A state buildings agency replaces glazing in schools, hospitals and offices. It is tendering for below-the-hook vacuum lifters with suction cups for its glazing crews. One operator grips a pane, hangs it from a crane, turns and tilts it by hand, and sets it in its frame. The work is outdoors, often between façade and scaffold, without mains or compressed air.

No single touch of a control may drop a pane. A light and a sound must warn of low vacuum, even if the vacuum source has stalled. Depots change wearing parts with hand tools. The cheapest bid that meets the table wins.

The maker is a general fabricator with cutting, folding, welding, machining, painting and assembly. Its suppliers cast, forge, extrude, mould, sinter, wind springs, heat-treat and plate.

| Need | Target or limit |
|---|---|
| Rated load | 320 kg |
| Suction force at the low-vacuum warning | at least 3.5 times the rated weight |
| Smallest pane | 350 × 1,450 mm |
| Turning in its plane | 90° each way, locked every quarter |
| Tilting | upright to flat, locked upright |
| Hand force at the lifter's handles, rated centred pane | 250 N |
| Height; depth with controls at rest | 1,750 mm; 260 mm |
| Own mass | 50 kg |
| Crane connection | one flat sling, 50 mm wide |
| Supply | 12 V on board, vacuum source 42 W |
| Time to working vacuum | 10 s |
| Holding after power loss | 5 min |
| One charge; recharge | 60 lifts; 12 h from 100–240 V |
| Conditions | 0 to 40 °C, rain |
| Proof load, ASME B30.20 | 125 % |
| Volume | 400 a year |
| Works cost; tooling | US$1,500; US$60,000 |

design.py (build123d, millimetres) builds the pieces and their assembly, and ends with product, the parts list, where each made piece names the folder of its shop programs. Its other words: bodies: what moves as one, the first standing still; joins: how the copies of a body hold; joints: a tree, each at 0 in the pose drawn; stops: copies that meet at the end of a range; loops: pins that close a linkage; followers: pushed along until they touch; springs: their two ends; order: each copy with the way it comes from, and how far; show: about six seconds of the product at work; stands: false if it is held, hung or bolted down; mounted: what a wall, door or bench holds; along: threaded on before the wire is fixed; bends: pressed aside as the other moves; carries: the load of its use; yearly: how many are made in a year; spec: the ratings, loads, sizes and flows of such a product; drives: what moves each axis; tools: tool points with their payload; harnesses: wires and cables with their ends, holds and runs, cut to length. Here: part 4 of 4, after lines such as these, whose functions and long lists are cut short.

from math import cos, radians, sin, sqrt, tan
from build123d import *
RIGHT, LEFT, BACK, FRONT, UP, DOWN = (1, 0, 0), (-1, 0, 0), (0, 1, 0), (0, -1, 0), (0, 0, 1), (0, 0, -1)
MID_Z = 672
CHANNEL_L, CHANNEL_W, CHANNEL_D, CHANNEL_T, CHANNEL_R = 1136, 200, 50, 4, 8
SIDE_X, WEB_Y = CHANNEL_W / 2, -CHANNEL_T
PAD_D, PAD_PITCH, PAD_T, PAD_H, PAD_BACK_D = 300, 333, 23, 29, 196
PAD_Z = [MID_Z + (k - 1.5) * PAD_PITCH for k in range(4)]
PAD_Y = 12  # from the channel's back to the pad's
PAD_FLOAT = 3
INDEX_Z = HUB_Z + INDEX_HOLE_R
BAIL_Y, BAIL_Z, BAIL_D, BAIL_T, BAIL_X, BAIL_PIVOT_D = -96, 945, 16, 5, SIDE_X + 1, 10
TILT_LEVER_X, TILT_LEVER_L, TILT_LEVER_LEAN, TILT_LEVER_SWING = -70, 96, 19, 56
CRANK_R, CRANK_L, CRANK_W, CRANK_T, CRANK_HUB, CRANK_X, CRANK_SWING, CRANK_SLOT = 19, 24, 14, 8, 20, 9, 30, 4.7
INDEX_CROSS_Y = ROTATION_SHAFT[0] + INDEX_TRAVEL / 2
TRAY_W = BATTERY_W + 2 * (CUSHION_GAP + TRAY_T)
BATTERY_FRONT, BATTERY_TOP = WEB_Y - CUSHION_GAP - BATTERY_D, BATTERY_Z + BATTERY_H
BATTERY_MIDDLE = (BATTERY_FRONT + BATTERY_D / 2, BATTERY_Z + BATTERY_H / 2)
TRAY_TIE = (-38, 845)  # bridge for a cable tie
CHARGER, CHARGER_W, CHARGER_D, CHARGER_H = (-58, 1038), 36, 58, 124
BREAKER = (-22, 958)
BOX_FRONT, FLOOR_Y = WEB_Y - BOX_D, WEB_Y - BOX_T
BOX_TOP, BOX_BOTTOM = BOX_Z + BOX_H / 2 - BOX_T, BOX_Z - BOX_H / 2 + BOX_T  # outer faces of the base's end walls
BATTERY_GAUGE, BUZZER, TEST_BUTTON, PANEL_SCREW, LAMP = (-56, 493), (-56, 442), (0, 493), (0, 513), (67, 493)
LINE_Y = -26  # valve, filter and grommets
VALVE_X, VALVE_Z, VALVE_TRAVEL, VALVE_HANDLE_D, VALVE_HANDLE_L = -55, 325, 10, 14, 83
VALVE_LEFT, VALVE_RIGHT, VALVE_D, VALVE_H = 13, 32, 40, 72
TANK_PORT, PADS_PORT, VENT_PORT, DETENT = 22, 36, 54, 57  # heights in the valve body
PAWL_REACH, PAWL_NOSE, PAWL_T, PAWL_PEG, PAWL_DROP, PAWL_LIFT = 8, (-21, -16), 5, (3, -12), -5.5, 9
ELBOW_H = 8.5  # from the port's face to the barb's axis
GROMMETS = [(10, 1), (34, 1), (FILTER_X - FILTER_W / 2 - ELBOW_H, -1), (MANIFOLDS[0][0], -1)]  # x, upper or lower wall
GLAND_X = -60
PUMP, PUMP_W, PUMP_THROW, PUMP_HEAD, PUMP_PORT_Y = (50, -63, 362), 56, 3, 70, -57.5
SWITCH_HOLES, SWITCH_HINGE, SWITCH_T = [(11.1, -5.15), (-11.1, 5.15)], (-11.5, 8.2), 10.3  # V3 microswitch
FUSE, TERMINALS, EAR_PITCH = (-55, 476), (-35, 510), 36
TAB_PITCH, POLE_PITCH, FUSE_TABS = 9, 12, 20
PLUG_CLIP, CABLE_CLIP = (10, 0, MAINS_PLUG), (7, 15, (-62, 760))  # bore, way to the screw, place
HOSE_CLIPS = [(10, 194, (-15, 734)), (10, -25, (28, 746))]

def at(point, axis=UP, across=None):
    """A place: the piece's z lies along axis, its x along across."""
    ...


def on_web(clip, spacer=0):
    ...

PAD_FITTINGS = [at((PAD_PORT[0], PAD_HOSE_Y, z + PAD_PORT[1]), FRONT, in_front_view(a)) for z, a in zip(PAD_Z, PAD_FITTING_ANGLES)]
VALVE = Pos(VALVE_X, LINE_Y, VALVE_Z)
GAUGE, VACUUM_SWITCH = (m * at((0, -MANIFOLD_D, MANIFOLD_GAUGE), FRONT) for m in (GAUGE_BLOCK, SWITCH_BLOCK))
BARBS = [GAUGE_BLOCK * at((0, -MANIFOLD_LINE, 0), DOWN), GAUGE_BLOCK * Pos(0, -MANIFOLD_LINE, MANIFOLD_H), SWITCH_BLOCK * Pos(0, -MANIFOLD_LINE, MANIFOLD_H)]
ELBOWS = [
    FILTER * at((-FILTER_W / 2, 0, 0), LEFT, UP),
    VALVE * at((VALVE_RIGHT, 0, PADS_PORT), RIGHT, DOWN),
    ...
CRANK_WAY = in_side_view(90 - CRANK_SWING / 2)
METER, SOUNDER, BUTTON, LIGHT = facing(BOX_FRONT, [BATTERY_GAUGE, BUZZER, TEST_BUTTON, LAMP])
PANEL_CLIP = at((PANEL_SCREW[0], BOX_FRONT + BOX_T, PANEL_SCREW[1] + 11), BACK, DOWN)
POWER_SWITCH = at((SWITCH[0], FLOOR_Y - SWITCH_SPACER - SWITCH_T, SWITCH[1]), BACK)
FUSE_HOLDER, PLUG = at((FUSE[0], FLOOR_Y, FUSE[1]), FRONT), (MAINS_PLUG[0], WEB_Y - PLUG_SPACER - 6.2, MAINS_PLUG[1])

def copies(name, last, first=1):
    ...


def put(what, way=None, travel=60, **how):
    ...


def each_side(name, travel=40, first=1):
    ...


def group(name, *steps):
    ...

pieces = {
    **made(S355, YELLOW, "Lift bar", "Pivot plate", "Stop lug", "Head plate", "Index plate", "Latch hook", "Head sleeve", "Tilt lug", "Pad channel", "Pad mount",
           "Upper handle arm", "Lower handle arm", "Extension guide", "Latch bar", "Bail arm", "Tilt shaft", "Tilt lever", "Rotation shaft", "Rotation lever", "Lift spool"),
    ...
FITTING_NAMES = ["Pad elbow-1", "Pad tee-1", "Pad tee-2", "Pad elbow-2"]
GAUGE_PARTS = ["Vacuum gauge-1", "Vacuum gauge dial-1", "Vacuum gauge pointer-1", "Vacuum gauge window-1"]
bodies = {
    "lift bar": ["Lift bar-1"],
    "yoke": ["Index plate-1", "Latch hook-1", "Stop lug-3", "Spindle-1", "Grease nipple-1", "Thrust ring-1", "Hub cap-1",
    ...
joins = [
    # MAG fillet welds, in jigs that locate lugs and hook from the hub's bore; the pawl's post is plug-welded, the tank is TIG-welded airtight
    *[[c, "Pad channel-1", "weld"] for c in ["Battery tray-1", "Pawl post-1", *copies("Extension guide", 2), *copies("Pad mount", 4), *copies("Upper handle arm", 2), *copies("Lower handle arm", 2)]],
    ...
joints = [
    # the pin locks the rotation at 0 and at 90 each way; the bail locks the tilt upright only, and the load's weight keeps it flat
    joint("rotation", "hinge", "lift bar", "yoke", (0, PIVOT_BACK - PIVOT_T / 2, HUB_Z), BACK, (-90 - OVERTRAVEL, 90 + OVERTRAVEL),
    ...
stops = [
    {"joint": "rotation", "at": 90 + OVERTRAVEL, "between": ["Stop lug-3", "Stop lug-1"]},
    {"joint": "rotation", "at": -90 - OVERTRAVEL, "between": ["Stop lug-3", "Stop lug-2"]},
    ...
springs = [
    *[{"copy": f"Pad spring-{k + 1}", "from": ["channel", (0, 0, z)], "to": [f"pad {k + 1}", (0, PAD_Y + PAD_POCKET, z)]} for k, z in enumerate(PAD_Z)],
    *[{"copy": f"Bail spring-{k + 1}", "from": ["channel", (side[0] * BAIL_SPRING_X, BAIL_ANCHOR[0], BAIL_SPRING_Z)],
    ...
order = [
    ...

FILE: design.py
    # the control box is plumbed, wired and leak-tested on the bench, and comes off whole for work on the second pad
    group("box", put("Enclosure base-1"), put(copies("Floor nut", 10) + copies("Switch nut", 2), BACK),
          put(copies("Clinch nut", 2), DOWN, 20), put(copies("Clinch nut", 4, 3), UP, 20),
          put(copies("Grommet", 2), UP), put(copies("Grommet", 4, 3), DOWN), put("Cable gland-1", UP), put("Gland nut-1", DOWN, 20),
          put("@valve", path=[(0, 0, 12), (0, -150, 0)]), put(copies("Valve screw", 2), FRONT, 150), put("@spool", DOWN, 110),
          put("Spool clip-1", FRONT, 150), put(["Detent plunger-1", "Detent ball-1"], FRONT, 150),
          put(copies("Switch spacer", 2), FRONT, 150), put(["Power switch-1", "Power switch lever-1"], FRONT, 150), put(copies("Switch screw", 2), FRONT, 150),
          put(["Fuse holder-1", "Terminal block-1"], FRONT, 150), put(copies("Block screw", 4), FRONT, 150), put("Fuse-1", FRONT, 150),
          put("@switch line", FRONT, 150), put(copies("Manifold screw", 4, 3), FRONT, 150),
          put("@pump", FRONT, 150), put(copies("Foot screw, thread lock", 2), FRONT, 150), put(["Vacuum switch-1", "Vacuum switch contacts-1"], FRONT, 110)),
    # the channel is welded, coated and fitted out
    put("Pad channel-1"), put(copies("Pad mount", 4), BACK), put(["Battery tray-1", "Pawl post-1"], FRONT, 80),
    *each_side("Upper handle arm"), *each_side("Lower handle arm"), put(copies("Extension guide", 2), RIGHT), put("Strap nut-1", LEFT, 20), put("Strap nut-2", RIGHT, 20),
    put("@handle 1", FRONT), put("@handle 2", FRONT), *each_side("Handle screw, thread lock"), *each_side("Handle screw, thread lock", first=3),
    put(copies("Pad spring", 4), BACK), *[put(f"@pad {k}", BACK) for k in range(1, 5)], put(copies("Shoulder screw", 24), FRONT, 80),
    put(FITTING_NAMES, FRONT, 170), put("@box", FRONT, 100), put(copies("Base screw", 5), FRONT, 150),
    put("@pawl", FRONT), put("Pawl clip-1", RIGHT, 15), put("Pawl jam nut-1", FRONT), put("Pawl anchor screw-1", FRONT), put("Pawl spring-1", DOWN),
    # the filter hose hangs from the valve through its grommet, and the gauge line is pushed up into it
    put("@gauge line", path=[(0, -2, 0), (0, 0, -20), (0, -90, 0)]), put(copies("Manifold screw", 2), FRONT, 150), put(GAUGE_PARTS, FRONT),
    put("@tank", FRONT, 90), put("Tank band-1", in_place="threaded"), put("Tank band worm-1", FRONT),
    put("Charger-1", FRONT, 90), put("Charger band-1", in_place="threaded"), put("Band worm-1", FRONT),
    put("Plug spacer-1", FRONT), put("Mains plug-1", FRONT), put(["Plug clip-1", "Cable clip-1", *copies("Hose clip", 2)], FRONT), put(copies("Clip washer", 4), FRONT),
    put(["Plug screw-1", *copies("Clip screw", 3)], FRONT), put("Circuit breaker-1", FRONT, 90), put(copies("Breaker screw", 2), FRONT, 90),
    # in service the battery comes out the same way, with the channel tilted flat and the bail lifted
    put(copies("Battery cushion", 3), FRONT, 90), put("Battery-1", path=[(0, 0, 18), (0, -120, 0)]), put("Battery strap-1", FRONT),
    *each_side("Strap washer"), *each_side("Strap screw"),
    *each_side("Bail stop screw"), *each_side("Anchor screw"), *[put([f"Anchor jam nut-{k}", f"Stop jam nut-{k}"], way, 10) for k, way in ((1, LEFT), (2, RIGHT))],
    put("@cover", FRONT, 110), put(copies("Cover screw", 2), UP, 20), put(copies("Cover screw", 4, 3), DOWN, 12),
    # bar and channel meet at the tilt pin; the bail goes through between them with its arms up, and is swung down to its pivots
    put("@bar", FRONT, 180), put("Tilt pin-1", RIGHT, 250), *each_side("Tilt washer"), *each_side("Tilt nut"),
    put("@bail", LEFT, 260, turn={"at": (0, BAIL_Y, BAIL_Z), "axis": RIGHT, "angle": 90}),
    *[put(f"Bail pivot-{k}", path=[(x, 0, 0), (0, -30, 0), (0, 0, 25), (0, -150, 0)]) for k, x in ((1, -16), (2, 16))],
    put(copies("Pivot clip", 2), UP), *each_side("Bail spring"), put("Canister cap-1", DOWN, 30),
    put("Handle extension-1", DOWN, 1020), put("Extension screw-1", FRONT), put("Extension stop-1", FRONT),
]


def end(on, by, place, z=0, **more):
    return {"on": on, "by": by, "at": (place * Pos(0, 0, z)).position, "out": place.z_axis.direction, **more}


def spade(on, point, out, **more):
    return end(on, "spade 6.3", at(point, out), **more)


def barb_end(k):
    return end(f"Hose barb-{k}", "fitting", BARBS[k - 1], 9)


def elbow_end(k):
    return end(f"Hose elbow-{k}", "fitting", ELBOWS[k - 1] * at((0, 0, ELBOW_H), RIGHT), 9.5)


def pad_end(k, way=RIGHT):
    return end(FITTING_NAMES[k - 1], "fitting", PAD_FITTINGS[k - 1] * at((0, 0, 0), way), 9.5)


def in_clip(name, clip, way):
    return {"by": name, "at": (on_web(clip) * Pos(0, 0, clip[0] / 2 + 1.2)).position, "along": on_web(clip).y_axis.direction * way}


def on_tray(side, d, along):
    return {"tie": "Battery tray-1", "at": (side * ((TRAY_W + d) / 2 + 0.2), *TRAY_TIE), "along": along}


def hose(name, after, a, b, *way, **holds):
    return {"name": name, "after": after, "ends": {"a": a, "b": b}, "holds": holds, "runs": [["a", *way, "b"]],
            "cables": [{"kind": "red PVC vacuum hose, 6.3 bore", "d": 9.5, "from": "a", "to": "b"}]}


def jumper(name, net, colour, a, b, length, *points):
    return {"name": name, "after": "Vacuum switch-1", "ends": {"a": a, "b": b}, "runs": [["a", length, *points, "b"]],
            "wires": [[net, "a.1", "b.1", f"AWG16 silicone {colour}", 3.7]]}


def block_tab(column, pole, **more):
    """From the lowest pole up: +12V, RUN, GND."""
    return spade("Terminal block-1", (TERMINALS[0] + TAB_PITCH * column, FLOOR_Y - 16, TERMINALS[1] + POLE_PITCH * pole), FRONT, **more)


def fuse_tab(side):
    return spade("Fuse holder-1", (FUSE[0] + side * FUSE_TABS / 2, FLOOR_Y - 21, FUSE[1]), FRONT)


def contact_tab(k):
    return spade("Vacuum switch contacts-1", (VACUUM_SWITCH * Pos(-32.5, 0, 55 + 6.5 * k)).position, LEFT)


def switch_tab(x, y, out):
    return end("Power switch-1", "spade 4.8", at((POWER_SWITCH * Pos(x, y, SWITCH_T / 2)).position, out))


def panel_tabs(on, place, depth, pitch):
    pins = {pin: (place[0] + side * pitch / 2, BOX_FRONT + depth, place[1]) for pin, side in (("1", -1), ("2", 1))}
    return spade(on, pins["1"], BACK, row=RIGHT, pins=pins)


SIDE_GAP = (TRAY_W / 2 + SIDE_X - CHANNEL_T) / 2  # hoses and cable pass between battery tray and flange
BATTERY_PLUG, PANEL_PLUG = (-22, -48, BATTERY_TOP + 16), (30, -80, 534)

# 12 V from the 7 Ah battery (charged at 0.8 A), through the self-resetting 15 A breaker beside it; every wire behind it bears 15 A.
# Pulling the valve handle closes the power switch; short of working vacuum the vacuum switch feeds RUN: lamp 0.1 A, buzzer 0.05 A and,
# through a 7.5 A fuse of its own, the pump, 3.5 A. A stalled pump blows only that fuse, and lamp and buzzer go on warning.
# At full vacuum the switch changes over to the battery gauge, which the test button also wakes. Pushing the handle in cuts the pump.
harnesses = [
    hose("Lowest pad hose", "Manifold screw-1", barb_end(1), pad_end(1), 112, (74, -23, 180)),
    hose("Second pad hose", "Manifold screw-1", barb_end(2), pad_end(2, LEFT), 158, (62, -22, 360), (35, -20, 415)),
    hose("Third pad hose", "Mains plug-1", pad_end(2), pad_end(3, LEFT), 273, (GROMMETS[1][0], LINE_Y, BOX_TOP), (24, -24, 605), (20, -34, MID_Z), "clip",
         80, (-12, -16, 774), clip=in_clip("Hose clip-1", HOSE_CLIPS[0], -1)),
    hose("Top pad hose", "Bail spring-1", pad_end(3), pad_end(4), 387, (SIDE_GAP, -19, 860), (84, -22, 950), (84, -20, 1070)),
    hose("Filter hose", "Base screw-1", {**elbow_end(1), "after": "@gauge line"}, elbow_end(2), 61),
    hose("Valve hose", "Manifold screw-3", elbow_end(3), elbow_end(4), 116, (-45, -52, 420)),
    hose("Pump hose", "Foot screw, thread lock-1", elbow_end(5), elbow_end(6), 133),
    # the tank hose crosses behind the third pad hose, clear of the hub plates when the channel lies flat
    hose("Tank hose", "Clip screw-1", barb_end(3), elbow_end(7), 246, (GROMMETS[0][0], LINE_Y, BOX_TOP), (12, -12, 600), (24, -14, 630), (28, -34, MID_Z), "clip",
         134, (75, -40, 800), "tie", 218, (SIDE_GAP, -38, 925), clip=in_clip("Hose clip-2", HOSE_CLIPS[1], 1), tie=on_tray(1, 9.5, UP)),
    {"name": "Battery lead", "after": "Strap screw-2",
     "ends": {"plus": spade("Battery-1", (52, BATTERY_MIDDLE[0] + 20, BATTERY_TOP + 4.6), LEFT),
              "minus": spade("Battery-1", (52, BATTERY_MIDDLE[0] - 20, BATTERY_TOP + 4.6), LEFT),
              "charger": end("Charger-1", "lead", at((CHARGER[0], WEB_Y - CHARGER_D / 2, CHARGER[1]), DOWN), CHARGER_H / 2 + 3),
              "breaker": spade("Circuit breaker-1", (BREAKER[0], WEB_Y - 25, BREAKER[1]), FRONT, row=LEFT, pitch=10),
              "plug": {"by": "XT30", "at": BATTERY_PLUG, "out": RIGHT, "row": BACK, "mates": "Supply cable.plug", "body": "channel"}},
     "holds": {"y": {"at": (16, -44, BATTERY_TOP + 14), "along": RIGHT}},
     "runs": [["plus", 37, "y"], ["minus", 34, "y"], ["y", 30, "plug"], ["y", 100, (-30, -30, BATTERY_TOP + 16), "charger"], ["y", 54, (-8, -53, 956), "breaker"]],
     "wires": [["BAT", "plus.1", "breaker.1", "AWG16 silicone red", 3.7], ["+12V", "breaker.2", "plug.1", "AWG16 silicone red", 3.7],
               ["GND", "minus.1", "plug.2", "AWG16 silicone black", 3.7],
               ["+12V", "charger.1", "breaker.2", "AWG18 silicone red", 0.8], ["GND", "charger.2", "minus.1", "AWG18 silicone black", 0.8]]},
    {"name": "Supply cable", "after": "Charger-1",
     "ends": {"plug": {"by": "XT30", "at": BATTERY_PLUG, "out": LEFT, "row": BACK, "mates": "Battery lead.plug", "body": "channel"},
              "strip": {"by": "strip", "at": (GLAND_X, LINE_Y, BOX_TOP - 12), "along": DOWN, "body": "channel"},
              "plus": block_tab(-1, -1), "ground": block_tab(-1, 1)},
     "holds": {"clip": in_clip("Cable clip-1", CABLE_CLIP, -1), "tie": on_tray(-1, 6.9, DOWN),
               "gland": {"by": "Cable gland-1", "at": (GLAND_X, LINE_Y, BOX_TOP + 7), "along": DOWN}},
     "runs": [["plug", 143, (-SIDE_GAP, -42, 905), "tie", 98, "clip", 222, (-31, -33, MID_Z + 4), (-45, -24, 615), "gland", 19, "strip"],
              ["strip", 70, (-62, -46, 502), "plus"], ["strip", 54, (-58, -46, 518), "ground"]],
     "cables": [{"kind": "white 2x1.5 silicone cable", "d": 6.9, "from": "plug", "to": "strip", "cores": [["+12V", "1", "1", "red", 3.7], ["GND", "2", "2", "black", 3.7]]}],
     "wires": [["+12V", "strip.1", "plus.1", "1.5 mm2 silicone red", 3.7], ["GND", "strip.2", "ground.1", "1.5 mm2 silicone black", 3.7]]},
    {"name": "Mains cord", "after": "Mains plug-1",
     "ends": {"charger": end("Charger-1", "lead", Pos(CHARGER[0], WEB_Y - CHARGER_D / 2, CHARGER[1]), CHARGER_H / 2 + 12),
              "plug": end("Mains plug-1", "mould", at(PLUG, DOWN), 8)},
     "runs": [["charger", 86, "plug"]],
     "cables": [{"kind": "black 2x0.75 cable", "d": 5.4, "from": "charger", "to": "plug", "cores": [["L", "1", "1", "black", 0.3], ["N", "2", "2", "white", 0.3]]}]},
    jumper("Feed wire", "+12V", "red", block_tab(0, -1), switch_tab(-9, -15.95, UP), 90, (-55, -52, 488), (-76, -36, 474)),
    jumper("Switch wire", "ON", "orange", switch_tab(21.9, 4.5, RIGHT), contact_tab(-1), 130, (-26, -57, 415), (-56, -84, 445)),
    jumper("Run wire", "RUN", "blue", contact_tab(0), block_tab(-1, 0), 110, (-62, -85, 470)),
    jumper("Fuse wire", "RUN", "blue", block_tab(0, 0), fuse_tab(-1), 80, (-50, -62, 494)),
    {"name": "Pump leads", "after": "Vacuum switch-1",
     "ends": {"motor": end("Pump motor-1", "lead", Pos(PUMP), 108), "fuse": fuse_tab(1), "ground": block_tab(0, 1)},
     "holds": {"y": {"at": (-5, -64, 496), "along": LEFT}},
     "runs": [["motor", 70, "y"], ["y", 59, "fuse"], ["y", 65, (-30, -58, 516), "ground"]],
     "wires": [["PUMP", "motor.1", "fuse.1", "AWG16 silicone red", 3.5], ["GND", "motor.2", "ground.1", "AWG16 silicone black", 3.5]]},
    # the box's loom ends in a keyed plug on a loop, so that the cover comes off to be unplugged
    {"name": "Box loom", "after": "Vacuum switch-1",
     "ends": {"block": block_tab(1, 0, row=UP, pitch=POLE_PITCH), "full": contact_tab(1),
              "plug": {"by": "Mini-Fit 2x2", "at": PANEL_PLUG, "out": RIGHT, "row": BACK, "mates": "Panel loom.plug", "body": "channel"}},
     "holds": {"y": {"at": (5, -52, 520), "along": RIGHT}},
     "runs": [["block", 43, "y"], ["full", 120, (-52, -92, 478), (-24, -70, 506), "y"], ["y", 130, (55, -44, 526), (76, -62, 532), "plug"]],
     "wires": [["+12V", "block.1", "plug.1", "AWG18 silicone red", 0.02], ["RUN", "block.2", "plug.2", "AWG18 silicone blue", 0.15],
               ["GND", "block.3", "plug.3", "AWG18 silicone black", 0.17], ["GAUGE", "full.1", "plug.4", "AWG18 silicone white", 0.02]]},
    {"name": "Panel loom", "after": "Panel nut-1",
     "ends": {"plug": {"by": "Mini-Fit 2x2", "at": PANEL_PLUG, "out": LEFT, "row": BACK, "mates": "Box loom.plug", "body": "channel"},
              "gauge": panel_tabs("Battery gauge-1", BATTERY_GAUGE, 34, 12), "buzzer": panel_tabs("Buzzer-1", BUZZER, 32, 12),
              "lamp": panel_tabs("Warning lamp-1", LAMP, 42, 10), "button": end("Test button-1", "solder", BUTTON * Rot(180, 0, 0), 23, row=RIGHT, pitch=5)},
     "holds": {"clip": {"by": "Panel clip-1", "at": (PANEL_CLIP * Pos(0, 0, 4.2)).position, "along": RIGHT}, "y": {"at": (26, -102, 508), "along": BACK},
               "left": {"at": (-34, -74, 496), "along": LEFT}},
     "runs": [["plug", 105, (-10, -84, 534), (-26, -110, 530), "clip", 45, "y"], ["y", 80, (45, -66, 504), "lamp"], ["y", 54, (13, -88, 498), "button"],
              ["y", 80, (5, -78, 506), "left"], ["left", 31, "gauge"], ["left", 80, (-56, -68, 466), "buzzer"]],
     "wires": [["+12V", "plug.1", "button.1", "AWG18 silicone red", 0.02], ["GAUGE", "button.2", "gauge.1", "AWG18 silicone white", 0.02],
               ["GAUGE", "plug.4", "gauge.1", "AWG18 silicone white", 0.02],
               ["RUN", "plug.2", "lamp.1", "AWG18 silicone blue", 0.15], ["RUN", "lamp.1", "buzzer.1", "AWG18 silicone blue", 0.05],
               ["GND", "plug.3", "lamp.2", "AWG18 silicone black", 0.17], ["GND", "lamp.2", "gauge.2", "AWG18 silicone black", 0.07],
               ["GND", "gauge.2", "buzzer.2", "AWG18 silicone black", 0.05]]},
]

product = {
    "name": "Four-pad in-line vacuum lifter with suction cups, 320 kg",
    "yearly": 400,
    "pieces": pieces,
    "bodies": bodies,
    "joins": joins,
    "joints": joints,
    "stops": stops,
    "springs": springs,
    "loops": [
        {"between": ["rotation lever", "index pin"], "type": "slot", "at": (-CRANK_X, INDEX_CROSS_Y, INDEX_Z), "axis": RIGHT, "along": CRANK_WAY},
        {"between": ["channel", "pump rod"], "type": "slot", "at": (PUMP[0], PUMP[1] - 43, PUMP[2]), "axis": UP, "along": FRONT},  # the diaphragm guides the rod
    ],
    "followers": [
        {"joint": "tilt latch", "between": ["Latch bar-1", "Release cam-1", "Latch hook-1"], "toward": -1},  # the bar follows the hook on its roller
        {"joint": "detent", "between": ["Detent ball-1", "Valve spool-1"], "toward": -1},
        {"joint": "power switch", "between": ["Power switch lever-1", "Valve spool-1"], "toward": 1},
    ],
    "bends": [["Pump diaphragm-1", "Pump rod-1"]],
    "drives": [{"joint": "pump", "by": ["Pump motor-1", "Pump rotor-1"], "rated": 0.09, "peak": 0.3, "speed": 18000}],
    "tools": [{"on": f"Suction pad-{k + 1}", "at": (0, PAD_Y + PAD_T, z), "payload_kg": 80} for k, z in enumerate(PAD_Z)],
    "carries": [{"on": copies("Pad ring", 4), "newtons": 3140}],
    "harnesses": harnesses,
    "order": order,
    "stands": False,
    "mounted": ["Lift spool-1"],  # it hangs and swings in the crane's sling

    "show": [
        {"move": {"valve": VALVE_TRAVEL, **{f"pad float {k}": PAD_FLOAT for k in range(1, 5)}}, "seconds": 0.4},
        {"move": {"valve latch": PAWL_DROP}, "seconds": 0.1},
        {"move": {"pump": 1440}, "light": True, "seconds": 0.6, "steady": True},
        {"move": {"rotation release": CRANK_SWING, **{f"pad float {k}": 0 for k in range(1, 5)}}, "seconds": 0.3},
        {"move": {"rotation": 90}, "seconds": 0.8},
        {"move": {"rotation release": 0}, "seconds": 0.2},
        {"move": {"rotation release": CRANK_SWING}, "seconds": 0.2},
        {"move": {"rotation": -90}, "seconds": 1.2},
        {"move": {"rotation": 0}, "seconds": 0.7},
        {"move": {"rotation release": 0, "tilt release": TILT_LEVER_SWING}, "seconds": 0.4},
        {"move": {"tilt": 90}, "seconds": 1.2},
        {"move": {"tilt": 0}, "seconds": 1},
        {"move": {"tilt release": 0, "valve latch": 0}, "seconds": 0.2},
        {"move": {"valve": 0}, "seconds": 0.2},
    ],
    "spec": {
        "grams": 42200,
        "volts": 12, "watts": 42, "celsius": [0, 40],
        "flows": [{"of": "air", "bar": 0.6, "bore": 3, "open": {"valve": VALVE_TRAVEL}, "shut": {"valve": 0},
                   "in": (VALVE * Pos(VALVE_RIGHT - 9, 0, PADS_PORT)).position, "out": (VALVE * Pos(0, 9 - VALVE_D / 2, TANK_PORT)).position},
                  {"of": "air", "bar": 0.6, "bore": 3, "open": {"valve": 0}, "shut": {"valve": VALVE_TRAVEL},
                   "in": (VALVE * Pos(VALVE_RIGHT - 9, 0, VENT_PORT)).position, "out": (VALVE * Pos(VALVE_RIGHT - 9, 0, PADS_PORT)).position}],
    },
}
